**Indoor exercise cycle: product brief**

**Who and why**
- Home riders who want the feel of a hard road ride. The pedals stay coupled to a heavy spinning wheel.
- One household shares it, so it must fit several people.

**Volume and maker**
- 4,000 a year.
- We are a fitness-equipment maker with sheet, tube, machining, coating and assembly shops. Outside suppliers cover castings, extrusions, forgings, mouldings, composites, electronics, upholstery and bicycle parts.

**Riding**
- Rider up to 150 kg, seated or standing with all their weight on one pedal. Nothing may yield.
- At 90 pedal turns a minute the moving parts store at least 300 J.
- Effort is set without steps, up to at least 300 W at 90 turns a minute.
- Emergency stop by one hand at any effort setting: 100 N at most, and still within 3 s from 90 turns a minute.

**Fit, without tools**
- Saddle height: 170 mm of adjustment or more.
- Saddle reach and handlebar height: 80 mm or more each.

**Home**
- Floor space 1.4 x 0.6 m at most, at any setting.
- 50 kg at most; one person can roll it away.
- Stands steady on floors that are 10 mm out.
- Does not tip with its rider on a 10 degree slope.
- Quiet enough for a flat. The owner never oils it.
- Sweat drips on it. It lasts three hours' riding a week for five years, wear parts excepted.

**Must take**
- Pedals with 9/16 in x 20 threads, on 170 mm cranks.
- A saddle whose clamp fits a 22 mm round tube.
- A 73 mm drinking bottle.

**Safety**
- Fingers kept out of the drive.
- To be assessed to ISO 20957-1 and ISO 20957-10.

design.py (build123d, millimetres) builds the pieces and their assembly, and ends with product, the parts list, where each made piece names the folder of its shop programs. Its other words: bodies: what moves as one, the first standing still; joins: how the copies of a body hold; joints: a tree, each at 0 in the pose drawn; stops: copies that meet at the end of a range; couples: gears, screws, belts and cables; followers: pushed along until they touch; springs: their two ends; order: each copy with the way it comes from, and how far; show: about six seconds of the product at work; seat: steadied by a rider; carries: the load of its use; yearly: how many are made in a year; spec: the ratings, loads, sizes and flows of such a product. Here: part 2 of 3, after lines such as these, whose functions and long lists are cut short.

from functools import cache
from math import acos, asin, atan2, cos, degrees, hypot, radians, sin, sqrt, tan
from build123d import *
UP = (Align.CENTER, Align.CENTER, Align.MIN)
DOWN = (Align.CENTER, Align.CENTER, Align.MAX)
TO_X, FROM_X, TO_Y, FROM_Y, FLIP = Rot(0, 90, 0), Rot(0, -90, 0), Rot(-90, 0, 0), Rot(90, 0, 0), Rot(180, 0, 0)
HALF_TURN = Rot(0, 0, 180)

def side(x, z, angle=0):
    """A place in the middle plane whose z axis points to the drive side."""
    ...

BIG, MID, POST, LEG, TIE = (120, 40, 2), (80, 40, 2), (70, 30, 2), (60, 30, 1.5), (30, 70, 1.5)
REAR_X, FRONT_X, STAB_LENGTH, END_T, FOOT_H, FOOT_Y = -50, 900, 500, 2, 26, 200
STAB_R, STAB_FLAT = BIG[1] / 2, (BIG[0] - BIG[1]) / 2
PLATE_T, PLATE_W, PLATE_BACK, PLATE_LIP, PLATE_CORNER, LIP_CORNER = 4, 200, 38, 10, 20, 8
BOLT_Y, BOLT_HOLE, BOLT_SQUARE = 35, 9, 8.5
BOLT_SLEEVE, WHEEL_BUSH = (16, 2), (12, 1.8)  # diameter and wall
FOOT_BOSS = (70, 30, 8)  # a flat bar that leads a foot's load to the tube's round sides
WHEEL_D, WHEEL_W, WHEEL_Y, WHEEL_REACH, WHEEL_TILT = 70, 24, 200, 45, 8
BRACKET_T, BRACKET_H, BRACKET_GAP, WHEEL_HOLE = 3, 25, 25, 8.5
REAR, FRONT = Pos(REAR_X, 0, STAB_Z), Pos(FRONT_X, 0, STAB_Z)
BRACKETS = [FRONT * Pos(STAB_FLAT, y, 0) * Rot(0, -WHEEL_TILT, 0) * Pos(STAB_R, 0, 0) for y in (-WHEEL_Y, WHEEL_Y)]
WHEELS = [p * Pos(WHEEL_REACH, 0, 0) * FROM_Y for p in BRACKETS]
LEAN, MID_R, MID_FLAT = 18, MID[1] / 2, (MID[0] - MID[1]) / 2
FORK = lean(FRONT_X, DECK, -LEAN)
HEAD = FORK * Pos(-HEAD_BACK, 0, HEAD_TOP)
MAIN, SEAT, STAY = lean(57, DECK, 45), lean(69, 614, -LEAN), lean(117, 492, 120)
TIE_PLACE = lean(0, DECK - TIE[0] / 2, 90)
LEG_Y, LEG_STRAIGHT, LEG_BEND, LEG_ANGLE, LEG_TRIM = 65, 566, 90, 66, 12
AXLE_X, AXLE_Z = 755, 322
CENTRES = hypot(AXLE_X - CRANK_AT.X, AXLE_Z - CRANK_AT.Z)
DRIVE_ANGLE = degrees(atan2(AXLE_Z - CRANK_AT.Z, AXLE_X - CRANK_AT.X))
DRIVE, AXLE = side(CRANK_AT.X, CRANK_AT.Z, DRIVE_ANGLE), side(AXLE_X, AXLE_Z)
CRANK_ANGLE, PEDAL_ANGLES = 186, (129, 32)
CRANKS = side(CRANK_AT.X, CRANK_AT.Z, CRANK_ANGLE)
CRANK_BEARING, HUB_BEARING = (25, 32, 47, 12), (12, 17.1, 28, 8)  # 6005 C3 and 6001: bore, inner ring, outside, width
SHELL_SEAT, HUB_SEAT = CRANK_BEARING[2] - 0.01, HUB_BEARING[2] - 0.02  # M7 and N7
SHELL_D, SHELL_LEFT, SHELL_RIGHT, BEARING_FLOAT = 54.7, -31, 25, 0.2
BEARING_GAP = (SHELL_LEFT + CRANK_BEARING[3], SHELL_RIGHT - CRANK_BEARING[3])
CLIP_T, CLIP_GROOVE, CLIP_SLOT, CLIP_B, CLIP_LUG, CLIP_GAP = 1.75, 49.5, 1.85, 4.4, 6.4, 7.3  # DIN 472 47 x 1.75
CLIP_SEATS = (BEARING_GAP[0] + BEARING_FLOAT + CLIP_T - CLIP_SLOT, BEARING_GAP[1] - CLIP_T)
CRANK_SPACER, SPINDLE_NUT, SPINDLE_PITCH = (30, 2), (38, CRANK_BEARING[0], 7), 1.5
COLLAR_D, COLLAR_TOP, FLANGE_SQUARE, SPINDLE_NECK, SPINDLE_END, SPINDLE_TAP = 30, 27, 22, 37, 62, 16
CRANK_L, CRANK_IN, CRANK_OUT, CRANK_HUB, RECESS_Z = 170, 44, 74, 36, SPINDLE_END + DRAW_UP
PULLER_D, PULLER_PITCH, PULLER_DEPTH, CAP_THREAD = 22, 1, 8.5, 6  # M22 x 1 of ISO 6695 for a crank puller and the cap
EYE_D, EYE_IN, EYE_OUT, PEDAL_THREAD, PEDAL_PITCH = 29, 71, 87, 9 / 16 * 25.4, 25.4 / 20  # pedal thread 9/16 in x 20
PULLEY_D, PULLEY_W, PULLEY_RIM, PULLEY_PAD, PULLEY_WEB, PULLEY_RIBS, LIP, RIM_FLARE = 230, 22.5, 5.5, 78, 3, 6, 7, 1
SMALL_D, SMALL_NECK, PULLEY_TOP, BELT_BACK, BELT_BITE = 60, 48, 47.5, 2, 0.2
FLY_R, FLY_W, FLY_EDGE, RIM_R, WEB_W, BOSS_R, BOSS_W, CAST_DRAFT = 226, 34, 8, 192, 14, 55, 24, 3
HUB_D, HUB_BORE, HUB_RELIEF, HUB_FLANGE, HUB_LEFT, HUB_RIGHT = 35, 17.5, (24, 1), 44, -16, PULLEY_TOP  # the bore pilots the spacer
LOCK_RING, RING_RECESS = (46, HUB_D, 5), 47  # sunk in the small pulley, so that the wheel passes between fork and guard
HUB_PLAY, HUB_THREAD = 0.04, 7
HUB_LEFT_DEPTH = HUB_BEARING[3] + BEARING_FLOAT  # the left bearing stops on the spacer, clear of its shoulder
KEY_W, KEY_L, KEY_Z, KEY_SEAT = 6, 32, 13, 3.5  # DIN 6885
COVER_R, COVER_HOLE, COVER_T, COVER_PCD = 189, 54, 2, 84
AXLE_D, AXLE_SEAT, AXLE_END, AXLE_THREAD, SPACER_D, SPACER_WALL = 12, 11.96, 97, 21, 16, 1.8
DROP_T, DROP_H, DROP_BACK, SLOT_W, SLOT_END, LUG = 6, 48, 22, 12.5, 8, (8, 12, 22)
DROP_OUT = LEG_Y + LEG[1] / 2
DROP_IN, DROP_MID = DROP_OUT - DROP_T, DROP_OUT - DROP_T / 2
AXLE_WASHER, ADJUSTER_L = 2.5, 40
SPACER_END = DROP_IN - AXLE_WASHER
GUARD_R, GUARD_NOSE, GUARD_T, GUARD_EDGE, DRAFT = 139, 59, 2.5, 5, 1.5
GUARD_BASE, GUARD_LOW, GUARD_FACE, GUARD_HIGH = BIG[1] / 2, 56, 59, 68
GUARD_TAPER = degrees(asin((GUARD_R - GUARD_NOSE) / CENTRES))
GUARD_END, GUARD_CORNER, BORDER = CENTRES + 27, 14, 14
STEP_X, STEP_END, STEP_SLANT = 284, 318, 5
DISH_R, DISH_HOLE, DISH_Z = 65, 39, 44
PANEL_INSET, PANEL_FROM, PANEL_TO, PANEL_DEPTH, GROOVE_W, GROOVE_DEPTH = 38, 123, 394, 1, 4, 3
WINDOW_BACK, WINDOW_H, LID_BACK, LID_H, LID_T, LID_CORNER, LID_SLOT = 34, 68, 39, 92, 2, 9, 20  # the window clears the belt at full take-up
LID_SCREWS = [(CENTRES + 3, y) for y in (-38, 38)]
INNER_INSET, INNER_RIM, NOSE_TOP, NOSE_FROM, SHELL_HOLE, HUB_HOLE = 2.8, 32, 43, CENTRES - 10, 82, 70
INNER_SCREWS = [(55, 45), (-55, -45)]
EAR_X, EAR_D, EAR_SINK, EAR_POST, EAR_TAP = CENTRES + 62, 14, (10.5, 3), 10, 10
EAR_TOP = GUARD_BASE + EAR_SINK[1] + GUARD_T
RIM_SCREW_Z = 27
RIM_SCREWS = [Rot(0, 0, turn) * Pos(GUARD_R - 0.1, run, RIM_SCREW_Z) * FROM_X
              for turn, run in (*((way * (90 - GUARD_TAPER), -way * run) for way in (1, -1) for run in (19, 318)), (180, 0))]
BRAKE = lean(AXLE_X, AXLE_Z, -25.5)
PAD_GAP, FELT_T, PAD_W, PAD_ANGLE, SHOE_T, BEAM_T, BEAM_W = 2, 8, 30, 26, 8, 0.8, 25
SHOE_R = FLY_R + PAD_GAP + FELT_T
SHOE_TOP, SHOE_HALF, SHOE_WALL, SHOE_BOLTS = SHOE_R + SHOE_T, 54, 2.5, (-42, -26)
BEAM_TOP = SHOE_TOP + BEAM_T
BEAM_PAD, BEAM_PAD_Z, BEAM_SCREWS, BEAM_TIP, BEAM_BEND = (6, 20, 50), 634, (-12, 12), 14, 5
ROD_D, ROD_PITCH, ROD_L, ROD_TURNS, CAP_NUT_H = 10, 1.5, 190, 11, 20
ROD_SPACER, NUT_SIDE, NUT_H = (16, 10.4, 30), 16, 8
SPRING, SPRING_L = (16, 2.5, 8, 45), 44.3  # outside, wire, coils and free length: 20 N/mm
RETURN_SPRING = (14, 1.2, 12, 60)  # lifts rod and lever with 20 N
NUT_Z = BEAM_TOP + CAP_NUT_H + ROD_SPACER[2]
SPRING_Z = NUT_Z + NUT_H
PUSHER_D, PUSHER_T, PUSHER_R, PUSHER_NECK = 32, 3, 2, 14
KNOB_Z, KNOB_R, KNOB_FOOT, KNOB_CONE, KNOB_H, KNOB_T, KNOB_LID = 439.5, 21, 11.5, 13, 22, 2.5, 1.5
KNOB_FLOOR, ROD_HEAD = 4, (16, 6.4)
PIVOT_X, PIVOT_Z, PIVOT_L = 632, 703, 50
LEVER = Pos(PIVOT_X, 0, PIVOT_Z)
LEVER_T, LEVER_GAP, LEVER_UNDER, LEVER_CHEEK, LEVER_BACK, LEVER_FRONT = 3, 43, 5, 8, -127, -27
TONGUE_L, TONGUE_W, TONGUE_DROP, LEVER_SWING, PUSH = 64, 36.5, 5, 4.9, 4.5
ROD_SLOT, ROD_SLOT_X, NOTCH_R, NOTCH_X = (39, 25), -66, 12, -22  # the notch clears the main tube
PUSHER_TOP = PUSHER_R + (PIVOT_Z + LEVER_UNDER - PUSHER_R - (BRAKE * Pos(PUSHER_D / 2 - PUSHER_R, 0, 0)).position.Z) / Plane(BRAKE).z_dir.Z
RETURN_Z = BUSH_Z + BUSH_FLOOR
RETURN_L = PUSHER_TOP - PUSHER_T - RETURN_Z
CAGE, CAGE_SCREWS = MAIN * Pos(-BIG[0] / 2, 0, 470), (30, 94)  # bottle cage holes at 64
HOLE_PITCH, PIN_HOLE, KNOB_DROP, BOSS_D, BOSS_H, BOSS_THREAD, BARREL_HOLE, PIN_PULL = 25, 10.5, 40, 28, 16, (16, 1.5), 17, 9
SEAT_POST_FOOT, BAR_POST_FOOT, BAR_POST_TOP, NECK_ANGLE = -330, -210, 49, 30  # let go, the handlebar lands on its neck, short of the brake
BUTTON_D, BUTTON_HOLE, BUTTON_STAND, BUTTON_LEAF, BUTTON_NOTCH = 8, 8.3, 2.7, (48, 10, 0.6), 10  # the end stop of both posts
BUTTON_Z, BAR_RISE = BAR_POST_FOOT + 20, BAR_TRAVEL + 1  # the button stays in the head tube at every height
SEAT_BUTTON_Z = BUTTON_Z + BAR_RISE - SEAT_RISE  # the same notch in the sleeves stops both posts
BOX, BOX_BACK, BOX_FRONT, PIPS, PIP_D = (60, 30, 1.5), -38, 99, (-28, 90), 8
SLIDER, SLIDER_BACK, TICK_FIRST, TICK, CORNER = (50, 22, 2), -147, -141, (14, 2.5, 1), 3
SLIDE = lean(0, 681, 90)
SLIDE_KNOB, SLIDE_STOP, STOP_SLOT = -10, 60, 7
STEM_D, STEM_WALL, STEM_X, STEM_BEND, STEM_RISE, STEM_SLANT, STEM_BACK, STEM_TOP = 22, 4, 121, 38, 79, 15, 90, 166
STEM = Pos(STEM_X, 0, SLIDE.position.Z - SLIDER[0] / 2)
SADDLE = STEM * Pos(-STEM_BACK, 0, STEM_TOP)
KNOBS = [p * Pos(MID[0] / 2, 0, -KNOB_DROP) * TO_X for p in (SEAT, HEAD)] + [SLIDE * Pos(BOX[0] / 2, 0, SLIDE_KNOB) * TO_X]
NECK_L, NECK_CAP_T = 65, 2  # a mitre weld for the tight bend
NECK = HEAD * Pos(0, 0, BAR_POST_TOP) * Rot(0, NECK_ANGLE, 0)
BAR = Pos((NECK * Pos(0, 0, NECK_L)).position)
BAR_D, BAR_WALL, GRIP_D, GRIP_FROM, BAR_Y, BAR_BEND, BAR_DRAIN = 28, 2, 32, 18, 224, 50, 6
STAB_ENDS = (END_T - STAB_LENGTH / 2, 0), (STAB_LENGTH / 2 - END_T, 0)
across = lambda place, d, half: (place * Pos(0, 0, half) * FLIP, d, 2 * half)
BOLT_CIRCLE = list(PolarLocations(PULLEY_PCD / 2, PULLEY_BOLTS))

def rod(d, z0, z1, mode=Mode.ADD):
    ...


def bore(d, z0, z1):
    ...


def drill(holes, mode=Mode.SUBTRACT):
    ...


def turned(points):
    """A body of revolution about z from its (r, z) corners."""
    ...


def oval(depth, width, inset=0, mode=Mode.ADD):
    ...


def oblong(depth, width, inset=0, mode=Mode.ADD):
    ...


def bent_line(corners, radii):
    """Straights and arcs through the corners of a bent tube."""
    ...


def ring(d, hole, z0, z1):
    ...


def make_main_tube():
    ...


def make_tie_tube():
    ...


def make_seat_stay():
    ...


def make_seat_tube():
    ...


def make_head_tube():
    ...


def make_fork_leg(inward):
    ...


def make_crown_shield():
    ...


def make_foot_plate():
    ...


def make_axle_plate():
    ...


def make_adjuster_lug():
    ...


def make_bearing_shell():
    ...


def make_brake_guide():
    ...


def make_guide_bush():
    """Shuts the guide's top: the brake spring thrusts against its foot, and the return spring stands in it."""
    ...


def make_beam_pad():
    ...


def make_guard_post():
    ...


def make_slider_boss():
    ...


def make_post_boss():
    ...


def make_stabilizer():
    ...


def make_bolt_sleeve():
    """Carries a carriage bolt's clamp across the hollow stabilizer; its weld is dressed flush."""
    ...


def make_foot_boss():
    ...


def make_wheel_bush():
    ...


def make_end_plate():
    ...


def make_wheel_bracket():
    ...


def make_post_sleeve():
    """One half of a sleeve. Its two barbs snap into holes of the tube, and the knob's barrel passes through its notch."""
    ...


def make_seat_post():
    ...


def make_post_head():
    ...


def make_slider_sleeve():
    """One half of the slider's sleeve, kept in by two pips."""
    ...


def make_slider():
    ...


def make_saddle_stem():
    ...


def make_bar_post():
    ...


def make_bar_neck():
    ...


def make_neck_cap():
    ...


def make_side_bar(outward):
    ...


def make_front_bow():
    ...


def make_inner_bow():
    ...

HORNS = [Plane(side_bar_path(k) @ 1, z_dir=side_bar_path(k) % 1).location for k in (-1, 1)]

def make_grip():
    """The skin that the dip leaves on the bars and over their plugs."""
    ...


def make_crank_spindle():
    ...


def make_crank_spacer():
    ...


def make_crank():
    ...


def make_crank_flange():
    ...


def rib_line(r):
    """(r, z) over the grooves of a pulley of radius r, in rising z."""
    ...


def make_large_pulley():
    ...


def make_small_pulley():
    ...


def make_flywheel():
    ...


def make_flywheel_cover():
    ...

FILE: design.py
def make_hub():
    with BuildPart() as hub:
        rod(HUB_D - HUB_PLAY, HUB_LEFT, HUB_RIGHT)
        rod(HUB_D, HUB_RIGHT - HUB_THREAD, HUB_RIGHT)  # M35 x 1 for the lock ring
        rod(HUB_FLANGE, HUB_LEFT, -BOSS_W / 2)
        bore(HUB_BORE, HUB_LEFT, HUB_RIGHT)
        for face, depth in ((Pos(0, 0, HUB_LEFT), HUB_LEFT_DEPTH), (Pos(0, 0, HUB_RIGHT) * FLIP, HUB_BEARING[3])):
            drill([(face, HUB_SEAT, depth), (face, HUB_RELIEF[0], depth + HUB_RELIEF[1])])
        chamfer(hub.edges().group_by(Axis.Z)[0] + hub.edges().group_by(Axis.Z)[-1], 0.5)
        with BuildSketch(Plane.YZ.offset(HUB_D / 2 - KEY_SEAT)):
            with Locations((0, KEY_Z)):
                SlotOverall(KEY_L, KEY_W, rotation=90)
        extrude(amount=KEY_W, mode=Mode.SUBTRACT)
    return hub.part

def make_axle():
    with BuildPart() as axle:
        rod(AXLE_D, -AXLE_END, AXLE_END)
        chamfer(axle.edges().filter_by(GeomType.CIRCLE), 1)
        add(ring(SPACER_D, AXLE_SEAT, AXLE_THREAD - AXLE_END, AXLE_END - AXLE_THREAD), mode=Mode.SUBTRACT)
    return axle.part


SPACERS = {"Hub spacer": (HUB_LEFT + HUB_BEARING[3], HUB_RIGHT - HUB_BEARING[3]), "Right spacer": (HUB_RIGHT, SPACER_END),
           "Left spacer": (-SPACER_END, HUB_LEFT)}


def make_spacer(name):
    return ring(SPACER_D, SPACER_D - 2 * SPACER_WALL, *SPACERS[name])


# Guards

def pear(inset, nose=CENTRES):
    """The guard's side outline, set in by inset, with its small end at nose."""
    big, a = GUARD_R - inset, radians(GUARD_TAPER)
    small = big - nose * sin(a)
    with BuildSketch() as outline:
        with BuildLine():
            rear = ThreePointArc((big * sin(a), big * cos(a)), (-big, 0), (big * sin(a), -big * cos(a)))
            front = ThreePointArc((nose + small * sin(a), small * cos(a)), (nose + small, 0), (nose + small * sin(a), -small * cos(a)))
            Line(rear @ 0, front @ 0)
            Line(rear @ 1, front @ 1)
        make_face()
    return outline.sketch


def cut_nose(outline, inset, corner):
    """An outline cut off behind the fork leg."""
    with BuildSketch() as cut:
        add(outline)
        with Locations(Pos(GUARD_END, 0) * Rot(0, 0, LEAN - DRIVE_ANGLE) * Pos(-inset, 0)):
            Rectangle(200, 300, align=(Align.MIN, Align.CENTER), mode=Mode.SUBTRACT)
        fillet(cut.vertices().sort_by(Axis.X)[-2:], corner)
    return cut.sketch


def above_step(rear, front, inset):
    """All that lies over the guard's stepped face, which is rear high behind the step and front high ahead of it."""
    with BuildPart() as over:
        with BuildSketch(Plane(Rot(0, 0, STEP_SLANT) * FROM_Y)):
            Polygon((-200, rear - inset), (STEP_X, rear - inset), (STEP_END, front - inset), (700, front - inset), (700, 100), (-200, 100), align=None)
        extrude(amount=250, both=True)
    return over.part


def panel(inset, depth, way=-1):
    """The room over the guard's side panel, set in by inset and sunk by depth; it narrows along way."""
    with BuildPart() as room:
        with BuildSketch(Plane.XY.offset(GUARD_FACE - 10 * way)):
            add(pear(PANEL_INSET + inset, PANEL_TO))
            Circle(PANEL_FROM + inset, mode=Mode.SUBTRACT)
        extrude(amount=21 * way, taper=2)
        add(above_step(GUARD_FACE, GUARD_HIGH, depth), mode=Mode.INTERSECT)
    return room.part


@cache
def guard_form(inset):
    """The outer guard as a solid: its outside, or with inset its inside."""
    with BuildPart() as form:
        with BuildSketch(Plane.XY.offset(GUARD_BASE)):
            add(cut_nose(pear(inset, CENTRES + 80), inset, GUARD_CORNER - inset))
        extrude(amount=GUARD_HIGH, taper=DRAFT)
        add(above_step(GUARD_LOW, GUARD_HIGH, inset), mode=Mode.SUBTRACT)
        tops = [f for f in form.faces() if f.normal_at().Z > 0.5]
        fillet([e for f in tops for e in f.edges() if sum(e in g.edges() for g in tops) == 1], GUARD_EDGE - inset)
        with BuildPart():
            with BuildSketch(Plane.XY.offset(GUARD_LOW - inset - 1)):
                add(pear(BORDER + inset, STEP_END))
            extrude(amount=GUARD_FACE - GUARD_LOW + 1, taper=10)
        add(panel(-inset, inset + GROOVE_DEPTH) - (panel(GROOVE_W + inset, 2 * GROOVE_DEPTH + inset, 1) - panel(0, inset + PANEL_DEPTH)), mode=Mode.SUBTRACT)
        sink = inset / cos(atan2(GUARD_FACE - DISH_Z, DISH_R - DISH_HOLE))
        with Locations((0, 0, DISH_Z - sink)):
            Cone(DISH_HOLE, 2 * DISH_R - DISH_HOLE, 2 * (GUARD_FACE - DISH_Z), align=UP, mode=Mode.SUBTRACT)
    return form.part


def nose_room():
    with BuildPart() as room:
        with BuildSketch(Plane.XY.offset(GUARD_BASE)):
            add(pear(GUARD_T - 0.1))
            with Locations((NOSE_FROM, 0)):
                Rectangle(100, 200, align=(Align.MIN, Align.CENTER), mode=Mode.INTERSECT)
        extrude(amount=NOSE_TOP + 2.5 - GUARD_BASE, taper=DRAFT)
    return room.part


def guard_openings():
    """The crank's hole, the window at the axle, and the room for the inner guard's nose."""
    with BuildPart() as openings:
        rod(2 * DISH_HOLE + 1, GUARD_BASE, GUARD_HIGH)
        with BuildSketch(Plane.XY.offset(GUARD_HIGH)):
            with Locations((CENTRES - WINDOW_BACK, 0)):
                RectangleRounded(100, WINDOW_H, 5, align=(Align.MIN, Align.CENTER))
        extrude(amount=GUARD_BASE - GUARD_HIGH, taper=DRAFT)
        add(nose_room())
    return openings.part


GUARD_HOLES = [(p, 3.2, 4) for p in RIM_SCREWS]


def guard_moulding():
    with BuildPart() as guard:
        add(guard_form(0))
        add(guard_form(GUARD_T), mode=Mode.SUBTRACT)
        with Locations(*((x, y, GUARD_HIGH - 9) for x, y in LID_SCREWS)):
            Cone(3.3, 3.5, 8, align=UP)
            bore(2.8, 0, 9)
        add(guard_openings(), mode=Mode.SUBTRACT)
    return guard.part


def make_outer_guard():
    with BuildPart() as guard:
        add(guard_moulding())
        drill(GUARD_HOLES)
    return guard.part


INNER_HOLES = [(p * Pos(0, 0, INNER_INSET), 2.3, 8) for p in RIM_SCREWS]


def inner_moulding():
    floor = GUARD_BASE + GUARD_T
    with BuildPart() as guard:
        with BuildSketch(Plane.XY.offset(GUARD_BASE)):
            add(pear(INNER_INSET))
        extrude(amount=NOSE_TOP - GUARD_BASE, taper=DRAFT)
        for z, inset in ((floor, 0), (NOSE_TOP, -0.4)):
            with BuildSketch(Plane.XY.offset(z)):
                add(pear(INNER_INSET + GUARD_T + inset))
        loft(mode=Mode.SUBTRACT)
        with BuildSketch(Plane.XZ):
            Polygon((-200, INNER_RIM), (NOSE_FROM - 20, INNER_RIM), (NOSE_FROM, NOSE_TOP), (-200, NOSE_TOP), align=None)
        extrude(amount=200, both=True, mode=Mode.SUBTRACT)
        with Locations(*(p * TO_X * Pos(-INNER_INSET - 4.3, 0, floor - RIM_SCREW_Z) for p in RIM_SCREWS)):
            Cone(3.2, 3, INNER_RIM - floor - 1, align=UP)
        with Locations((EAR_X, 0, GUARD_BASE)):
            Cone(EAR_D / 2 + 0.2, EAR_D / 2, EAR_TOP - GUARD_BASE, align=UP)
            Cylinder(EAR_SINK[0] / 2, EAR_SINK[1], align=UP, mode=Mode.SUBTRACT)
            bore(6, 0, EAR_TOP - GUARD_BASE)
        for (x, y), d in (((0, 0), SHELL_HOLE), ((CENTRES, 0), HUB_HOLE), *((p, 4.8) for p in INNER_SCREWS)):
            with Locations((x, y)):
                bore(d, GUARD_BASE, floor)
    return guard.part


def make_inner_guard():
    with BuildPart() as guard:
        add(inner_moulding())
        drill(INNER_HOLES)
    return guard.part


def make_axle_cover():
    with BuildPart() as cover:
        with BuildSketch():
            with Locations((CENTRES - LID_BACK, 0)):
                blank = RectangleRounded(100, LID_H, LID_CORNER, align=(Align.MIN, Align.CENTER), mode=Mode.PRIVATE)
            add(cut_nose(blank, 1, 4))
            with Locations((CENTRES + 20, 0)):
                SlotOverall(76, LID_SLOT, mode=Mode.SUBTRACT)
            with Locations(*LID_SCREWS):
                Circle(2, mode=Mode.SUBTRACT)
        extrude(amount=LID_T)
    return cover.part

# Brake

BEAM_ROOT = BRAKE.inverse() * MAIN * Pos(BIG[0] / 2 + BEAM_PAD[0], 0, BEAM_PAD_Z)


def beam_corners():
    """(x, z) of the beam's upper face: its tail, its bend and its tip."""
    root, way = BEAM_ROOT.position, Plane(BEAM_ROOT).z_dir
    tail, knee = root - way * (BEAM_PAD[2] / 2 - 3), root + way * ((BEAM_TOP - root.Z) / way.Z)
    return [(tail.X, tail.Z), (knee.X, knee.Z), (BEAM_TIP, BEAM_TOP)]

def make_brake_beam():
    with BuildPart() as beam:
        with BuildSketch(Plane.XZ):
            with BuildLine() as upper:
                FilletPolyline(*beam_corners(), radius=BEAM_BEND + BEAM_T)
                offset(amount=BEAM_T, side=Side.RIGHT)
            make_face()
        extrude(amount=BEAM_W / 2, both=True)
        drill([*(across(BEAM_ROOT * Pos(0, 0, z) * TO_X, 5.5, 2) for z in BEAM_SCREWS), *(across(Pos(x, 0, SHOE_TOP), 5.5, 2) for x in SHOE_BOLTS)])
    return beam.part


SHOE_SEAT = SHOE_TOP - 9


def shoe_pockets():
    """Pockets that keep the shoe's walls even."""
    with BuildPart() as pockets:
        with BuildSketch(Plane.XY.offset(SHOE_TOP)):
            RectangleRounded(2 * (SHOE_HALF - SHOE_WALL), PAD_W - 2 * SHOE_WALL, 1.5)
            Rectangle(2 * SHOE_HALF, SHOE_WALL, mode=Mode.SUBTRACT)
            with Locations((0, 0), (SHOE_HALF / 2, 0)):
                Rectangle(SHOE_WALL, PAD_W, mode=Mode.SUBTRACT)
            with Locations(*((x, 0) for x in SHOE_BOLTS)):
                Circle(6.2, mode=Mode.SUBTRACT)
        extrude(amount=-14, taper=1)
        with Locations(FROM_Y):
            Cylinder(SHOE_R + SHOE_WALL, 2 * PAD_W, mode=Mode.SUBTRACT)
    return pockets.part


def make_brake_shoe():
    with BuildPart() as shoe:
        with BuildSketch(Plane.XY.offset(SHOE_TOP)):
            RectangleRounded(2 * SHOE_HALF, PAD_W, 3)
        extrude(amount=-18, taper=DRAFT)
        with Locations(FROM_Y):
            Cylinder(SHOE_R, 2 * PAD_W, mode=Mode.SUBTRACT)
        add(shoe_pockets(), mode=Mode.SUBTRACT)
        for x in SHOE_BOLTS:
            with Locations((x, 0, 0)):
                add(turned([(0, SHOE_SEAT - 6), (5.9, SHOE_SEAT - 6), (5.6, SHOE_SEAT + 1), (2.75, SHOE_SEAT + 3.85), (2.7, SHOE_TOP), (0, SHOE_TOP)]),
                    mode=Mode.SUBTRACT)
    return shoe.part


def make_brake_felt():
    with BuildPart() as felt:
        with BuildSketch(Plane(Rot(0, -PAD_ANGLE / 2, 0) * Pos(0, 0, SHOE_R - FELT_T / 2) * TO_X)):
            Rectangle(FELT_T, PAD_W)
        revolve(axis=Axis.Y, revolution_arc=PAD_ANGLE)
    return felt.part


def make_square_nut():
    with BuildPart() as nut:
        with BuildSketch():
            RectangleRounded(NUT_SIDE, NUT_SIDE, 1)
        extrude(amount=NUT_H)
        bore(ROD_D, 0, NUT_H)
    return nut.part


def make_push_collar():
    """Screwed up against the knob. The lever rests on its greased rim, and so pushes the rod itself, past the brake spring."""
    with BuildPart() as collar:
        rod(PUSHER_D, PUSHER_TOP - PUSHER_T, PUSHER_TOP)
        fillet(collar.edges().sort_by(Axis.Z)[-1], PUSHER_R)
        rod(PUSHER_NECK, PUSHER_TOP, KNOB_Z)
        bore(ROD_D, PUSHER_TOP - PUSHER_T, KNOB_Z)
    return collar.part


def make_spring(size, length):
    d, wire, *_ = size
    return ring(d, d - 2 * wire, 0, length)


def make_tension_knob():
    with BuildPart() as knob:
        add(turned([(5.35, 0), (KNOB_FOOT, 0), (KNOB_R, KNOB_CONE), (KNOB_R + 0.2, KNOB_H), (KNOB_R - KNOB_T + 0.05, KNOB_H), (KNOB_R - KNOB_T, KNOB_H - 3),
                    (KNOB_R - KNOB_T - 0.2, KNOB_CONE + 0.8), (KNOB_FOOT + 1.5, 6.5), (KNOB_FOOT - 0.2, 6.5), (KNOB_FOOT - 0.4, 11), (5.2, 11)]))
        with BuildSketch(Plane.XY.offset(KNOB_FLOOR + 9)):
            RegularPolygon(ROD_HEAD[0] / 2 + 0.15, 6, major_radius=False)  # keys the rod's hexagon head
        extrude(amount=-9, taper=0.6, mode=Mode.SUBTRACT)
    return knob.part


def make_knob_lid():
    with BuildPart() as lid:
        rod(2 * KNOB_R, 0, KNOB_LID)
        fillet(lid.edges().sort_by(Axis.Z)[-1], 1)
        add(ring(2 * (KNOB_R - KNOB_T) - 0.1, 2 * (KNOB_R - KNOB_T) - 3, -3, 0))
        head = KNOB_FLOOR + ROD_HEAD[1] + 0.2 - KNOB_H
        add(turned([(5, 0), (5.15, head), (5.95, head), (6.1, 0)]))  # shuts the rod's head in
    return lid.part


TONGUE = Pos(LEVER_BACK - 6, 0, LEVER_UNDER - LEVER_T)


def lever_arm():
    """The part of a cheek that reaches forward to the pivot."""
    with BuildSketch() as arm:
        Polygon((LEVER_FRONT, -LEVER_CHEEK), (0, -LEVER_CHEEK), (0, LEVER_UNDER - LEVER_T), (LEVER_FRONT, LEVER_UNDER - LEVER_T), align=None)
        Circle(LEVER_CHEEK)
        Circle(3.2, mode=Mode.SUBTRACT)
    return arm.sketch


def make_emergency_lever():
    t, top = LEVER_T, LEVER_UNDER + LEVER_T
    with BuildPart() as lever:
        with BuildSketch(Plane.YZ.offset(LEVER_BACK)):
            with Locations((0, top)):
                RectangleRounded(LEVER_GAP + 2 * t, 60, 2 * t, align=(Align.CENTER, Align.MAX))
            with Locations((0, LEVER_UNDER)):
                RectangleRounded(LEVER_GAP, 70, t, align=(Align.CENTER, Align.MAX), mode=Mode.SUBTRACT)
        extrude(amount=LEVER_FRONT - LEVER_BACK)
        with Locations((0, 0, -LEVER_CHEEK)):
            Box(400, 100, 100, align=DOWN, mode=Mode.SUBTRACT)
        for y in (-LEVER_GAP / 2 - t, LEVER_GAP / 2):
            with BuildSketch(Plane.XZ.offset(y)):
                add(lever_arm())
            extrude(amount=t)
        with BuildSketch(Plane.YZ.offset(LEVER_BACK)):
            with Locations((0, LEVER_UNDER + t / 2)):
                Rectangle(TONGUE_W, t)
        extrude(amount=-6)
        with BuildSketch(Plane(TONGUE * Pos(0, 0, t * 1.5) * TO_X)):
            Rectangle(t, TONGUE_W)
        revolve(axis=Axis(TONGUE.position, (0, -1, 0)), revolution_arc=TONGUE_DROP)
        with BuildSketch(Plane(TONGUE * Rot(0, -TONGUE_DROP, 0)).offset(t)):
            SlotOverall(2 * TONGUE_L, TONGUE_W)
            split(bisect_by=Plane.YZ, keep=Keep.BOTTOM)
        extrude(amount=t)
        with BuildSketch():
            with Locations((ROD_SLOT_X, 0)):
                SlotOverall(*ROD_SLOT)
            with Locations((NOTCH_X, 0)):
                Circle(NOTCH_R)
        extrude(amount=top, mode=Mode.SUBTRACT)
    return lever.part


# Bought parts

def hexagon(af, z0, z1, mode=Mode.ADD):
    with BuildPart() as prism:
        with BuildSketch(Plane.XY.offset(z0)):
            RegularPolygon(af / 2, 6, major_radius=False)
        extrude(amount=z1 - z0)
    add(prism.part, mode=mode)


def make_socket_screw(d, length):
    with BuildPart() as screw:
        rod({5: 8.5, 6: 10, 8: 13}[d], 0, d)
        chamfer(screw.edges().sort_by(Axis.Z)[-1], d / 12)
        rod(d, -length, 0)
        hexagon({5: 4, 6: 5, 8: 6}[d], 0.45 * d, d, Mode.SUBTRACT)
    return screw.part


def make_shoulder_screw():
    with BuildPart() as screw:
        rod(10, 0, 4.5)
        rod(5.97, -PIVOT_L, 0)
        rod(5, -PIVOT_L - 9.5, 0)
        hexagon(3, 2, 4.5, Mode.SUBTRACT)
    return screw.part


def make_button_screw(d, length):
    r, k = {4: 3.8, 5: 4.75, 6: 5.25}[d], 0.55 * d
    with BuildPart() as screw:
        add(turned([(0, -length), (d / 2, -length), (d / 2, 0), (r, 0), (r, k / 4), (0.75 * r, 0.7 * k), (0.42 * r, k), (0, k)]))
        hexagon(0.6 * d, k / 3, k, Mode.SUBTRACT)
    return screw.part


def make_sunk_screw(d, length):
    with BuildPart() as screw:
        add(turned([(0, -length), (d / 2, -length), (d / 2, -0.62 * d), (1.12 * d, 0), (0, 0)]))
        hexagon(0.6 * d, -0.4 * d, 0, Mode.SUBTRACT)
    return screw.part


def make_tapping_screw(d, length):
    with BuildPart() as screw:
        add(turned([(0, -length), (0.1 * d, -length), (d / 2, 0.8 * d - length), (d / 2, 0), (0.95 * d, 0), (0.95 * d, 0.48 * d), (0.6 * d, 0.83 * d),
                    (0, 0.83 * d)]))
        with Locations((0, 0, d), Pos(0, 0, d) * Rot(0, 0, 90)):
            Box(d, d / 5, d / 1.6, align=DOWN, mode=Mode.SUBTRACT)
    return screw.part


def make_hex_bolt(d, length, af, height, flange=0):
    with BuildPart() as bolt:
        rod(d, -length, 0)
        hexagon(af, 0, height)
        if flange:
            rod(flange, 0, 0.15 * d)
    return bolt.part


def make_nut(d, af, height, flange=0, collar=0):
    with BuildPart() as nut:
        hexagon(af, 0, height)
        if flange:
            add(turned([(0, 0), (flange / 2, 0), (flange / 2, 0.15 * d), (af / 2, 0.3 * d), (0, 0.3 * d)]))
        if collar:
            rod(0.9 * af, height, height + collar)
        bore(d, 0, height + collar)
    return nut.part


def make_cap_nut():
    with BuildPart() as nut:
        hexagon(16, 0, 8)
        rod(15.2, 8, CAP_NUT_H)
        fillet(nut.edges().sort_by(Axis.Z)[-1], 7.3)
        bore(ROD_D, 0, 12)
    return nut.part


def make_carriage_bolt():
    with BuildPart() as bolt:
        with Locations((0, 0, -8.9)):
            Sphere(13.4)
        split(bisect_by=Plane.XY, keep=Keep.TOP)
        Box(8, 8, 5, align=DOWN)
        rod(8, -55, 0)
    return bolt.part


def make_outer_ring(_, between, outside, width):
    with BuildPart() as race:
        add(ring(outside, between + 0.1, 0, width))
        chamfer(race.edges().filter_by(GeomType.CIRCLE).group_by(SortBy.RADIUS)[-1], 0.4)
    return race.part


def make_inner_ring(inside, between, _, width):
    with BuildPart() as race:
        add(ring(between, inside, 0, width))
        chamfer(race.edges().filter_by(GeomType.CIRCLE).group_by(SortBy.RADIUS)[0], 0.4)
    return race.part


def make_lock_ring(outside, inside, height):
    with BuildPart() as nut:
        add(ring(outside, inside, 0, height))
        with PolarLocations(outside / 2, 4):
            Box(4, 5, 2 * height, mode=Mode.SUBTRACT)
    return nut.part


def make_circlip():
    r = CLIP_GROOVE / 2
    with BuildPart() as clip:
        with BuildSketch():
            Circle(r)
            with Locations((0, -0.2 * CLIP_B)):
                Circle(r - 0.8 * CLIP_B, mode=Mode.SUBTRACT)
            with Locations((0, -r)):
                Rectangle(CLIP_GAP + 10, CLIP_LUG, align=(Align.CENTER, Align.MIN))
                Rectangle(CLIP_GAP, r, mode=Mode.SUBTRACT)
            Circle(r, mode=Mode.INTERSECT)
            with Locations(*((way * (CLIP_GAP / 2 + 2.5), CLIP_LUG - 2.2 - r) for way in (-1, 1))):
                Circle(1.25, mode=Mode.SUBTRACT)
        extrude(amount=CLIP_T)
    return clip.part


def make_crank_cap():
    with BuildPart() as cap:
        rod(PULLER_D + 2, 0, 2)
        chamfer(cap.edges().sort_by(Axis.Z)[-1], 0.8)
        add(ring(PULLER_D, PULLER_D - 4, -CAP_THREAD, 0))
        with Locations((0, 0, 2)):
            Box(2, 9, 1, align=DOWN, mode=Mode.SUBTRACT)
    return cap.part


def make_key():
    with BuildPart() as key:
        with BuildSketch():
            SlotOverall(KEY_L, KEY_W)
        extrude(amount=KEY_W)
        chamfer(key.faces().sort_by(Axis.Z)[0].edges() + key.faces().sort_by(Axis.Z)[-1].edges(), 0.3)
    return key.part


def make_belt():
    a, faces = asin((PULLEY_D - SMALL_D) / 2 / CENTRES), rib_line(-BELT_BITE)
    big, small = PULLEY_D / 2, SMALL_D / 2
    with BuildPart() as belt:
        with BuildLine() as path:
            rear = ThreePointArc((big * sin(a), -big * cos(a)), (-big, 0), (big * sin(a), big * cos(a)))
            upper = Line(rear @ 1, (CENTRES + small * sin(a), small * cos(a)))
            front = ThreePointArc(upper @ 1, (CENTRES + small, 0), (CENTRES + small * sin(a), -small * cos(a)))
            Line(front @ 1, rear @ 0)
        with BuildSketch(Plane(upper @ 0, x_dir=(sin(a), cos(a), 0), z_dir=(cos(a), -sin(a), 0))):
            Polygon(*faces, (BELT_BACK, faces[-1][1]), (BELT_BACK, faces[0][1]), align=None)
        sweep(path=path.wire())
    return belt.part


WELD_NUT_H, FOOT_TOP = 5, FOOT_H - FOOT_BOSS[2]


def make_foot():
    with BuildPart() as foot:
        Cone(25, 21, FOOT_TOP, align=UP)
        fillet(foot.edges().sort_by(Axis.Z)[0], 1.5)
        rod(8, 0, FOOT_TOP + 25)
    return foot.part


def make_wheel():
    with BuildPart() as wheel:
        Cylinder(WHEEL_D / 2, WHEEL_W)
        fillet(wheel.edges().filter_by(GeomType.CIRCLE), 11)
        for z in (-WHEEL_W / 2, WHEEL_W / 2 - 2):
            add(ring(46, 22, z, z + 2), mode=Mode.SUBTRACT)
        bore(WHEEL_BUSH[0] + 0.3, -WHEEL_W, WHEEL_W)
    return wheel.part


def make_plug(size, outline, head=2, depth=14):
    with BuildPart() as plug:
        with BuildSketch():
            outline(*size[:2], 0.3)
        extrude(amount=head)
        with BuildSketch():
            outline(*size[:2], size[2] - 0.04)
            outline(*size[:2], size[2] + 1.5, mode=Mode.SUBTRACT)
        extrude(amount=-depth)
    return plug.part


def make_stop_button():
    """Its legs press on the post's bore. Both heads are pushed in to enter the sleeve, and spring out under it."""
    length, width, t = BUTTON_LEAF
    seat, flat = POST[1] / 2 - POST[2], BUTTON_D / 2 + 2
    with BuildPart() as clip:
        with BuildSketch(Plane.YZ):
            with BuildLine():
                leg = [(seat - t / 2, -flat), (seat - t / 2, flat), (2.4, length - flat)]
                FilletPolyline(*leg, *((-y, z) for y, z in leg[::-1]), radius=1.8)
            trace(line_width=t)
        extrude(amount=width / 2, both=True)
        with Locations(FROM_Y, TO_Y):
            rod(BUTTON_D, seat, POST[1] / 2 + BUTTON_STAND)
        fillet(clip.edges().group_by(Axis.Y)[0] + clip.edges().group_by(Axis.Y)[-1], 0.5)
    return clip.part


def disc(d, _, inset=0, mode=Mode.ADD):
    Circle(d / 2 - inset, mode=mode)


BARREL_TIP, BARREL_NECK, KNOB_TURNS = (POST[0] - MID[0]) / 2, BOSS_H + 2, 15


def make_knob_barrel():
    with BuildPart() as barrel:
        rod(BOSS_THREAD[0], BARREL_TIP, BARREL_NECK)
        rod(30, BARREL_NECK, BARREL_NECK + 3)
        bore(10.1, BARREL_TIP, BARREL_NECK + 3)
    return barrel.part


def make_knob_pin():
    with BuildPart() as pin:
        with BuildSketch(Plane.XZ):
            with BuildLine():
                ball = ThreePointArc((15, BARREL_NECK + 3.2), (21.5, 36), (17, 50))
                crown = RadiusArc(ball @ 1, (0, 56), -28)
                Polyline(crown @ 1, (0, BARREL_TIP - 7), (4, BARREL_TIP - 7), (5, BARREL_TIP - 6), (5, BARREL_NECK + 3.2), ball @ 0)
            make_face()
        revolve(axis=Axis.Z)
    return pin.part


PEDAL_MID, PEDAL_W = 61, 86


def make_pedal_spindle():
    with BuildPart() as spindle:
        rod(PEDAL_THREAD, -13, 0)
        rod(20, 0, PEDAL_MID - PEDAL_W / 2 - 0.3)
        with Locations((0, -10.5, 6), (0, 10.5, 6)):
            Box(20, 6, 8, mode=Mode.SUBTRACT)  # 15 mm pedal spanner
        rod(12, 0, PEDAL_MID + PEDAL_W / 2 - 4)
    return spindle.part


def make_pedal_body():
    with BuildPart() as body:
        with BuildSketch() as flank:
            Polygon((-42, -9), (-15, -13), (15, -13), (42, -9), (42, 9), (15, 13), (-15, 13), (-42, 9), align=None)
            fillet(flank.vertices(), 3)
        extrude(amount=PEDAL_W / 2, both=True)
        with BuildSketch(Plane.XZ):
            with GridLocations(46, 0, 2, 1):
                RectangleRounded(21, 42, 3)
            with GridLocations(46, 63, 2, 2):
                RectangleRounded(21, 11, 3)
        extrude(amount=15, both=True, mode=Mode.SUBTRACT)
        with Locations((-44, 0, 0)):
            Box(6, 12, 60)
        bore(12.1, -PEDAL_W, PEDAL_W)
    return body.part


def make_pedal_strap():
    """A strap alone, which clears the floor at every angle."""
    with BuildPart() as strap:
        with BuildSketch(Plane.YZ.offset(-8)):
            with Locations((27, 0)):
                RectangleRounded(86, PEDAL_W + 4, 18)
                RectangleRounded(82, PEDAL_W, 16, mode=Mode.SUBTRACT)
            with Locations((7, 0)):
                Rectangle(60, 2 * PEDAL_W, align=(Align.MAX, Align.CENTER), mode=Mode.SUBTRACT)
        extrude(amount=16)
        with Locations((0, 67, 0)):
            Box(20, 7, 34)
    return strap.part


def make_saddle():
    with BuildPart() as saddle:
        with BuildSketch(Plane.XY.offset(63)):
            with BuildLine():
                add(bent_line([(-92, 0), (-92, 76), (-22, 92), (66, 29), (174, 23.5), (174, 0)], [50, 60, 150, 24]))
                mirror(about=Plane.XZ)
            make_face()
        extrude(amount=-60)
        fillet(saddle.edges().group_by(Axis.Z)[-1], 21)
        with BuildSketch(Plane.XZ):
            with BuildLine():
                Spline((-100, 22), (-50, 9), (0, 4))
                Spline((0, 4), (70, 22), (180, 29))
                Polyline((180, 29), (180, 0), (-100, 0), (-100, 22))
            make_face()
        extrude(amount=100, both=True, mode=Mode.SUBTRACT)
        with BuildSketch(Plane.XY.offset(63)):  # relief channel
            with Locations((-10, 0)):
                SlotOverall(200, 30)
        extrude(amount=-11, taper=35, mode=Mode.SUBTRACT)
        with BuildSketch(Plane.XY.offset(63)):  # vent
            with Locations((62, 0)):
                SlotOverall(44, 16)
        extrude(amount=-63, mode=Mode.SUBTRACT)
        with BuildSketch():  # the hollow for the rails
            with Locations((-10, 0)):
                SlotOverall(120, 56)
        extrude(amount=32, mode=Mode.SUBTRACT)
    return saddle.part


def make_saddle_clamp():
    with BuildPart() as clamp:
        rod(28, -31, 2)
        with Locations((-20, 0, 13)):
            Box(22, 26, 26)
            with Locations(FROM_Y):
                rod(22, -21, 21)
                hexagon(13, -27, 27)
        with Locations((-10, -17, 27), (-10, 17, 27)):
            Box(90, 7, 10)
        bore(STEM_D, -31, 0)
    return clamp.part


def make_bottle_cage():
    axis = Pos(-50, 0, 0)
    with BuildPart() as cage:
        with BuildSketch(Plane.XZ):
            with BuildLine():
                wall = Spline((20, 12), (37.5, 55), (40, 108), tangents=((0.8, 1), (0, 1)))
                inner = Spline((37, 108), (34.5, 55), (19, 15), tangents=((0, -1), (-0.8, -1)))
                Line(wall @ 1, inner @ 0)
                Polyline(inner @ 1, (12, 15), (12, 12), wall @ 0)
            make_face()
        revolve(axis=Axis.Z)
        with BuildSketch(Plane.XZ) as windows:
            Polygon((20, 38), (20, 86), (-20, 78), align=None)
            fillet(windows.vertices(), 4)
            Polygon((-45, -1), (22, -1), (-45, 80), align=None)
        extrude(amount=50, both=True, mode=Mode.SUBTRACT)
        with Locations((-40, 0, 0)):
            Box(30, 20, 240, mode=Mode.SUBTRACT)
        with Locations((36, 0, 12)):
            Box(15, 26, 138, align=(Align.MIN, Align.CENTER, Align.MIN))
            Box(36, 26, 4, align=(Align.MAX, Align.CENTER, Align.MIN))
        with Locations(Pos(33, 0, 156) * FROM_Y):
            add(ring(25, 11, -13, 13))
        with Locations((50 + STAB_R, 0, 0)):
            Cylinder(STAB_R, 400, mode=Mode.SUBTRACT)
        drill([h for z in CAGE_SCREWS for h in ((Pos(15, 0, z) * TO_X, 10, 30), (Pos(30, 0, z) * TO_X, 5, 25))])
    return axis * cage.part


SIDES = (Pos(), FLIP)
PEDALS = [CRANKS * turn * Pos(CRANK_L, 0, EYE_OUT) for turn in (Pos(), Rot(0, 180, 0))]
PEDAL_BODIES = [Pos(0, way * PEDAL_MID, 0) * Pos(p.position) * side(0, 0, a) for p, way, a in zip(PEDALS, (-1, 1), PEDAL_ANGLES)]
BASE_BOLTS = [p * Pos(0, y, 0) for p in (REAR, FRONT) for y in (-BOLT_Y, BOLT_Y)]
FEET = [Pos(x, y, 0) for x in (REAR_X, FRONT_X) for y in (-FOOT_Y, FOOT_Y)]
ADJUSTERS = [Pos(AXLE_X - DROP_BACK - LUG[0], y, AXLE_Z) for y in (-DROP_MID, DROP_MID)]
SLIDE_SCREW = SLIDE * Pos(0, BOX[1] / 2, SLIDE_STOP) * TO_Y
CRANK_BEARINGS = [CRANKS * Pos(0, 0, z) for z in (BEARING_GAP[1], SHELL_LEFT)]
HUB_BEARINGS = [AXLE * Pos(0, 0, z) for z in (HUB_RIGHT - HUB_BEARING[3], HUB_LEFT)]

COVERS = [AXLE * turn * Pos(0, 0, BOSS_W / 2) for turn in SIDES]

if __name__ == "__main__":
    stabilizer, end_plate, foot_plate, bracket = make_stabilizer(), make_end_plate(), make_foot_plate(), make_wheel_bracket()
    axle_plate, lug, post_boss, neck_cap = make_axle_plate(), make_adjuster_lug(), make_post_boss(), make_neck_cap()
    post_sleeve, slider_sleeve, barrel, pin = make_post_sleeve(), make_slider_sleeve(), make_knob_barrel(), make_knob_pin()
    crank, crank_cap, cover, washer = make_crank(), make_crank_cap(), make_flywheel_cover(), ring(16, 8.4, 0, 1.6)
    pedal_spindle, pedal_body, pedal_strap = make_pedal_spindle(), make_pedal_body(), make_pedal_strap()
    rod_spacer, cheek = ring(*ROD_SPACER[:2], 0, ROD_SPACER[2]), BRACKET_GAP / 2 + BRACKET_T
    assembly = Compound(children=[
        MAIN * make_main_tube(),  # Main tube
        TIE_PLACE * make_tie_tube(),  # Tie tube
        STAY * make_seat_stay(),  # Seat stay
        SEAT * make_seat_tube(),  # Seat tube
        HEAD * make_head_tube(),  # Head tube
        FORK * Pos(0, -LEG_Y, 0) * make_fork_leg(1),  # Right fork leg
        FORK * Pos(0, LEG_Y, 0) * make_fork_leg(-1),  # Left fork leg
        FORK * make_crown_shield(),  # Crown shield
        *[p * foot_plate for p in (REAR, FRONT * HALF_TURN)],  # Foot plate
        *[AXLE * Pos(0, 0, z) * axle_plate for z in (DROP_MID, -DROP_MID)],  # Axle plate
        *[p * Pos(LUG[0] / 2, 0, 0) * lug for p in ADJUSTERS],  # Adjuster lug
        DRIVE * make_bearing_shell(),  # Bearing shell
        BRAKE * make_brake_guide(),  # Brake guide
        BRAKE * make_guide_bush(),  # Guide bush
        BRAKE * BEAM_ROOT * Pos(-BEAM_PAD[0] / 2, 0, 0) * make_beam_pad(),  # Beam pad
        DRIVE * Pos(EAR_X, 0, 0) * make_guard_post(),  # Guard post
        *[p * post_boss for p in KNOBS[:2]],  # Post boss
        *[p * Rot(90, 0, 0) * stabilizer for p in (REAR, FRONT)],  # Stabilizer
        *[p * turn * Pos(0, 0, STAB_ENDS[1][0]) * end_plate for p in (REAR, FRONT) for turn in (FROM_Y, TO_Y)],  # End plate
        *[p * make_bolt_sleeve() for p in BASE_BOLTS],  # Bolt sleeve
        *[p * Pos(0, 0, FOOT_TOP) * make_foot_boss() for p in FEET],  # Foot boss
        *[p * make_foot() for p in FEET],  # Levelling foot
        *[p * bracket for p in BRACKETS],  # Wheel bracket
        *[p * make_wheel() for p in WHEELS],  # Transport wheel
        *[p * make_wheel_bush() for p in WHEELS],  # Wheel bush
        *[p * Pos(0, 0, cheek + 1.6) * make_socket_screw(8, 45) for p in WHEELS],  # Wheel bolt
        *[p * turn * Pos(0, 0, cheek) * washer for p in WHEELS for turn in SIDES],  # Wheel washer
        *[p * FLIP * Pos(0, 0, cheek + 1.6) * make_nut(8, 13, 6.8, collar=2.4) for p in WHEELS],  # Wheel locknut
        *[p * Pos(0, 0, -STAB_R) * FLIP * make_carriage_bolt() for p in BASE_BOLTS],  # Carriage bolt
        *[p * Pos(0, 0, STAB_R + PLATE_T) * washer for p in BASE_BOLTS],  # Base washer
        *[p * Pos(0, 0, STAB_R + PLATE_T + 1.6) * make_nut(8, 13, 8, 17.9) for p in BASE_BOLTS],  # Base nut
        *[p * make_outer_ring(*CRANK_BEARING) for p in CRANK_BEARINGS],  # Crank bearing outer
        *[p * make_inner_ring(*CRANK_BEARING) for p in CRANK_BEARINGS],  # Crank bearing inner
        CRANKS * make_crank_spindle(),  # Crank spindle
        CRANKS * make_crank_spacer(),  # Crank spacer
        CRANKS * Pos(0, 0, SHELL_LEFT) * FLIP * make_lock_ring(*SPINDLE_NUT),  # Spindle nut
        *[DRIVE * Pos(0, 0, z) * make_circlip() for z in (CLIP_SEATS[1], CLIP_SEATS[0] + CLIP_SLOT - CLIP_T)],  # Shell circlip
        CRANKS * make_crank_flange(),  # Crank flange
        CRANKS * make_large_pulley(),  # Large pulley
        *[CRANKS * p * Pos(0, 0, COLLAR_TOP) * FLIP * make_button_screw(6, 10) for p in BOLT_CIRCLE],  # Pulley screw, thread lock
        CRANKS * crank,  # Right crank
        CRANKS * Rot(0, 180, 0) * crank,  # Left crank
        *[CRANKS * turn * Pos(0, 0, RECESS_Z) * make_hex_bolt(8, 16, 13, 8.1, 20) for turn in SIDES],  # Crank bolt
        *[CRANKS * turn * Pos(0, 0, CRANK_OUT) * crank_cap for turn in SIDES],  # Crank cap
        PEDALS[0] * pedal_spindle,  # Right pedal spindle
        PEDAL_BODIES[0] * pedal_body,  # Right pedal
        PEDAL_BODIES[0] * pedal_strap,  # Right pedal strap
        PEDALS[1] * pedal_spindle,  # Left pedal spindle
        PEDAL_BODIES[1] * pedal_body,  # Left pedal
        PEDAL_BODIES[1] * pedal_strap,  # Left pedal strap
        DRIVE * make_belt(),  # Belt
        AXLE * make_flywheel(),  # Flywheel
        AXLE * make_hub(),  # Hub
        AXLE * Pos(HUB_D / 2 - KEY_SEAT, 0, KEY_Z) * TO_X * make_key(),  # Key
        AXLE * make_small_pulley(),  # Small pulley
        AXLE * Pos(0, 0, PULLEY_TOP - LOCK_RING[2]) * make_lock_ring(*LOCK_RING),  # Lock ring
        *[p * cover for p in COVERS],  # Flywheel cover
        *[p * q * Pos(0, 0, COVER_T) * make_button_screw(4, 10) for p in COVERS for q in PolarLocations(COVER_PCD / 2, 3, 30)],  # Cover screw, nylon patch
        *[p * make_outer_ring(*HUB_BEARING) for p in HUB_BEARINGS],  # Hub bearing outer
        *[p * make_inner_ring(*HUB_BEARING) for p in HUB_BEARINGS],  # Hub bearing inner
        AXLE * make_axle(),  # Axle
        AXLE * make_spacer("Hub spacer"),  # Hub spacer
        AXLE * make_spacer("Right spacer"),  # Right spacer
        AXLE * make_spacer("Left spacer"),  # Left spacer
        *[AXLE * turn * Pos(0, 0, z) * ring(24, 13, 0, AXLE_WASHER) for z in (DROP_OUT, SPACER_END) for turn in SIDES],  # Axle washer
        *[AXLE * turn * Pos(0, 0, DROP_OUT + AXLE_WASHER) * make_nut(12, 18, 12, 26) for turn in SIDES],  # Axle nut
        *[Pos(AXLE_X - AXLE_D / 2 - ADJUSTER_L, p.position.Y, AXLE_Z) * FROM_X * make_socket_screw(6, ADJUSTER_L) for p in ADJUSTERS],  # Adjuster bolt
        *[p * FROM_X * make_nut(6, 10, 5.2) for p in ADJUSTERS],  # Adjuster nut
        DRIVE * make_inner_guard(),  # Inner guard
        *[DRIVE * Pos(x, y, GUARD_BASE + GUARD_T) * make_tapping_screw(4.2, 9.5) for x, y in INNER_SCREWS],  # Inner guard screw
        DRIVE * Pos(EAR_X, 0, EAR_TOP - GUARD_T) * FLIP * make_button_screw(5, 10),  # Nose screw, nylon patch
        DRIVE * make_outer_guard(),  # Outer guard
        *[DRIVE * p * FLIP * make_tapping_screw(2.9, 9.5) for p in RIM_SCREWS],  # Guard screw
        DRIVE * Pos(0, 0, GUARD_HIGH) * make_axle_cover(),  # Axle cover
        *[DRIVE * Pos(x, y, GUARD_HIGH + LID_T) * make_tapping_screw(3.5, 9.5) for x, y in LID_SCREWS],  # Axle cover screw
        BRAKE * make_brake_beam(),  # Brake beam
        *[BRAKE * BEAM_ROOT * Pos(BEAM_T, 0, z) * TO_X * make_hex_bolt(5, 6, 8, 3.5) for z in BEAM_SCREWS],  # Beam screw, thread lock
        BRAKE * make_brake_shoe(),  # Brake shoe
        BRAKE * make_brake_felt(),  # Brake felt
        *[BRAKE * Pos(x, 0, SHOE_SEAT + 1) * FLIP * make_sunk_screw(5, 16) for x in SHOE_BOLTS],  # Shoe screw
        *[BRAKE * Pos(x, 0, BEAM_TOP) * make_nut(5, 8, 4.7, collar=1.5) for x in SHOE_BOLTS],  # Shoe locknut
        BRAKE * Pos(0, 0, NUT_Z) * FLIP * rod_spacer,  # Lower spacer
        BRAKE * Pos(0, 0, NUT_Z) * make_square_nut(),  # Square nut
        BRAKE * Pos(0, 0, SPRING_Z) * make_spring(SPRING, SPRING_L),  # Brake spring
        BRAKE * Pos(0, 0, SPRING_Z + SPRING_L) * rod_spacer,  # Upper spacer
        BRAKE * Pos(0, 0, RETURN_Z) * make_spring(RETURN_SPRING, RETURN_L),  # Return spring
        BRAKE * make_push_collar(),  # Push collar, thread lock
        BRAKE * Pos(0, 0, KNOB_Z + KNOB_FLOOR) * make_hex_bolt(ROD_D, ROD_L, *ROD_HEAD),  # Tension rod
        BRAKE * Pos(0, 0, BEAM_TOP + CAP_NUT_H) * FLIP * make_cap_nut(),  # Cap nut, thread lock
        BRAKE * Pos(0, 0, KNOB_Z) * make_tension_knob(),  # Tension knob
        BRAKE * Pos(0, 0, KNOB_Z + KNOB_H) * make_knob_lid(),  # Knob lid
        LEVER * make_emergency_lever(),  # Emergency lever
        *[LEVER * turn * Pos(0, 0, BIG[1] / 2) * ring(12, 6.02, 0, 1) for turn in (FROM_Y, TO_Y)],  # Lever washer
        LEVER * FROM_Y * Pos(0, 0, PIVOT_L / 2) * make_shoulder_screw(),  # Lever pivot
        LEVER * TO_Y * Pos(0, 0, PIVOT_L / 2) * make_nut(5, 8, 4.7, collar=1.5),  # Lever locknut
        CAGE * make_bottle_cage(),  # Bottle cage
        *[CAGE * Pos(-5, 0, z) * FROM_X * make_tapping_screw(4.2, 13) for z in CAGE_SCREWS],  # Cage screw
        *[p * turn * post_sleeve for p in (SEAT, HEAD) for turn in (Pos(), HALF_TURN)],  # Post sleeve
        *[p * barrel for p in KNOBS],  # Knob barrel
        *[p * pin for p in KNOBS],  # Knob pin
        SEAT * make_seat_post(),  # Seat post
        SEAT * Pos(0, 0, SEAT_POST_FOOT) * FLIP * make_plug(POST, oval),  # Post plug
        SLIDE * make_post_head(),  # Post head
        KNOBS[2] * make_slider_boss(),  # Slider boss
        SLIDE_SCREW * make_nut(6, 11, WELD_NUT_H),  # Head weld nut
        SLIDE_SCREW * Pos(0, 0, WELD_NUT_H) * make_socket_screw(6, 12),  # Slider stop screw, thread lock
        *[SLIDE * turn * slider_sleeve for turn in (Pos(), HALF_TURN)],  # Slider sleeve
        SLIDE * make_slider(),  # Slider
        SLIDE * Pos(0, 0, SLIDER_BACK) * FLIP * make_plug(SLIDER, oblong),  # Slider plug
        STEM * make_saddle_stem(),  # Saddle stem
        SADDLE * make_saddle_clamp(),  # Saddle clamp
        SADDLE * make_saddle(),  # Saddle
        HEAD * make_bar_post(),  # Handlebar post
        *[p * make_stop_button() for p in (HEAD * Pos(0, 0, BUTTON_Z), SEAT * Pos(0, 0, SEAT_BUTTON_Z))],  # Stop button
        NECK * make_bar_neck(),  # Handlebar neck
        *[NECK * Pos(0, 0, NECK_L) * turn * neck_cap for turn in (Pos(), HALF_TURN)],  # Neck cap
        BAR * make_side_bar(-1),  # Right bar
        BAR * make_side_bar(1),  # Left bar
        BAR * make_front_bow(),  # Front bow
        BAR * make_inner_bow(),  # Inner bow
        *[BAR * p * make_plug((BAR_D, BAR_D, BAR_WALL), disc) for p in HORNS],  # Bar plug
        BAR * make_grip(),  # Grip
    ])


def made(material, finish, *names, **more):
    return {n: {"folder": n.lower().replace(" ", "_"), "material": material, "finish": finish, **more} for n in names}


def thread(d, pitch, start, end, male=False):
    return {"male": male, "d": d, "pitch": pitch, "from": start, "to": end}


def bought(name, material, finish, grams, *threads, **more):
    return {"bought": name, "material": material, "finish": finish, "grams": grams, **({"threads": list(threads)} if threads else {}), **more}


def on_z(d, pitch, z0, z1, male=False):
    return thread(d, pitch, [0, 0, z0], [0, 0, z1], male)


def copies(name, count, first=1):
    return [f"{name}-{k}" for k in range(first, first + count)]


def ones(*names):
    return [n if n[-1].isdigit() else f"{n}-1" for n in names]


def joined(kind, *pairs):
    return [[*ones(*pair), kind] for pair in pairs]


def way(place, x=0, y=0, z=0):
    return list(Plane(place).from_local_coords((x, y, z)) - place.position)


def put(names, direction=None, travel=60, **more):
    return {"put": [n if n[0] == "@" else ones(n)[0] for n in ([names] if isinstance(names, str) else names)],
            **({"from": direction, "travel": travel} if direction else {}), **more}


def joint(name, kind, on, moves, place, span=None, **more):
    return {"name": name, "type": kind, "on": on, "moves": moves, "at": list(place.position), "axis": way(place, z=1),
            **({"range": span} if span else {}), **more}


STEEL, STRONG_STEEL = "mild steel S235", "structural steel S355"
PAINT, BRIGHT, BLACK, ZINC = "dark grey paint", "chrome", "black plastic", "zinc steel"
RIGHT, LEFT, ABOVE, BELOW, AHEAD, BEHIND = [0, -1, 0], [0, 1, 0], [0, 0, 1], [0, 0, -1], [1, 0, 0], [-1, 0, 0]
POST_UP, ROD_WAY, ROD_DOWN, UNDER_MAIN = way(SEAT, z=1), way(BRAKE, z=1), way(BRAKE, z=-1), way(MAIN, x=1)
KNOB_UNIT, SADDLE_UNIT = "sprung pull-and-tighten knob M16 x 1.5, pin 10", "saddle 265 x 175 with rails and clamp for a 22 stem"
SETTINGS = (("seat", "frame", "Seat post-1"), ("bar", "frame", "Handlebar post-1"), ("slider", "seat post", "Slider-1"))
on_rod = lambda body, z: [body, list((BRAKE * Pos(0, 0, z)).position)]
freed = lambda name: {f"{name} lock": 360, f"{name} pin": PIN_PULL}
PULLEY_SCREW, BEAM_SCREW, CAP_NUT, PUSH_COLLAR, STOP_SCREW = (
    f"{name}, thread lock" for name in ("Pulley screw", "Beam screw", "Cap nut", "Push collar", "Slider stop screw"))
COVER_SCREW, NOSE_SCREW = (f"{name}, nylon patch" for name in ("Cover screw", "Nose screw"))

product = {
    "name": "indoor exercise cycle",
    "yearly": 4000,

    "pieces": {
        **made(STEEL, PAINT, "Main tube", "Tie tube", "Seat stay", "Seat tube", "Head tube", "Right fork leg", "Left fork leg", "Foot plate", "Axle plate",
               "Bearing shell", "Brake guide", "Guide bush", "Beam pad", "Guard post", "Post boss", "Stabilizer", "End plate", "Bolt sleeve", "Foot boss",
               "Wheel bracket"),
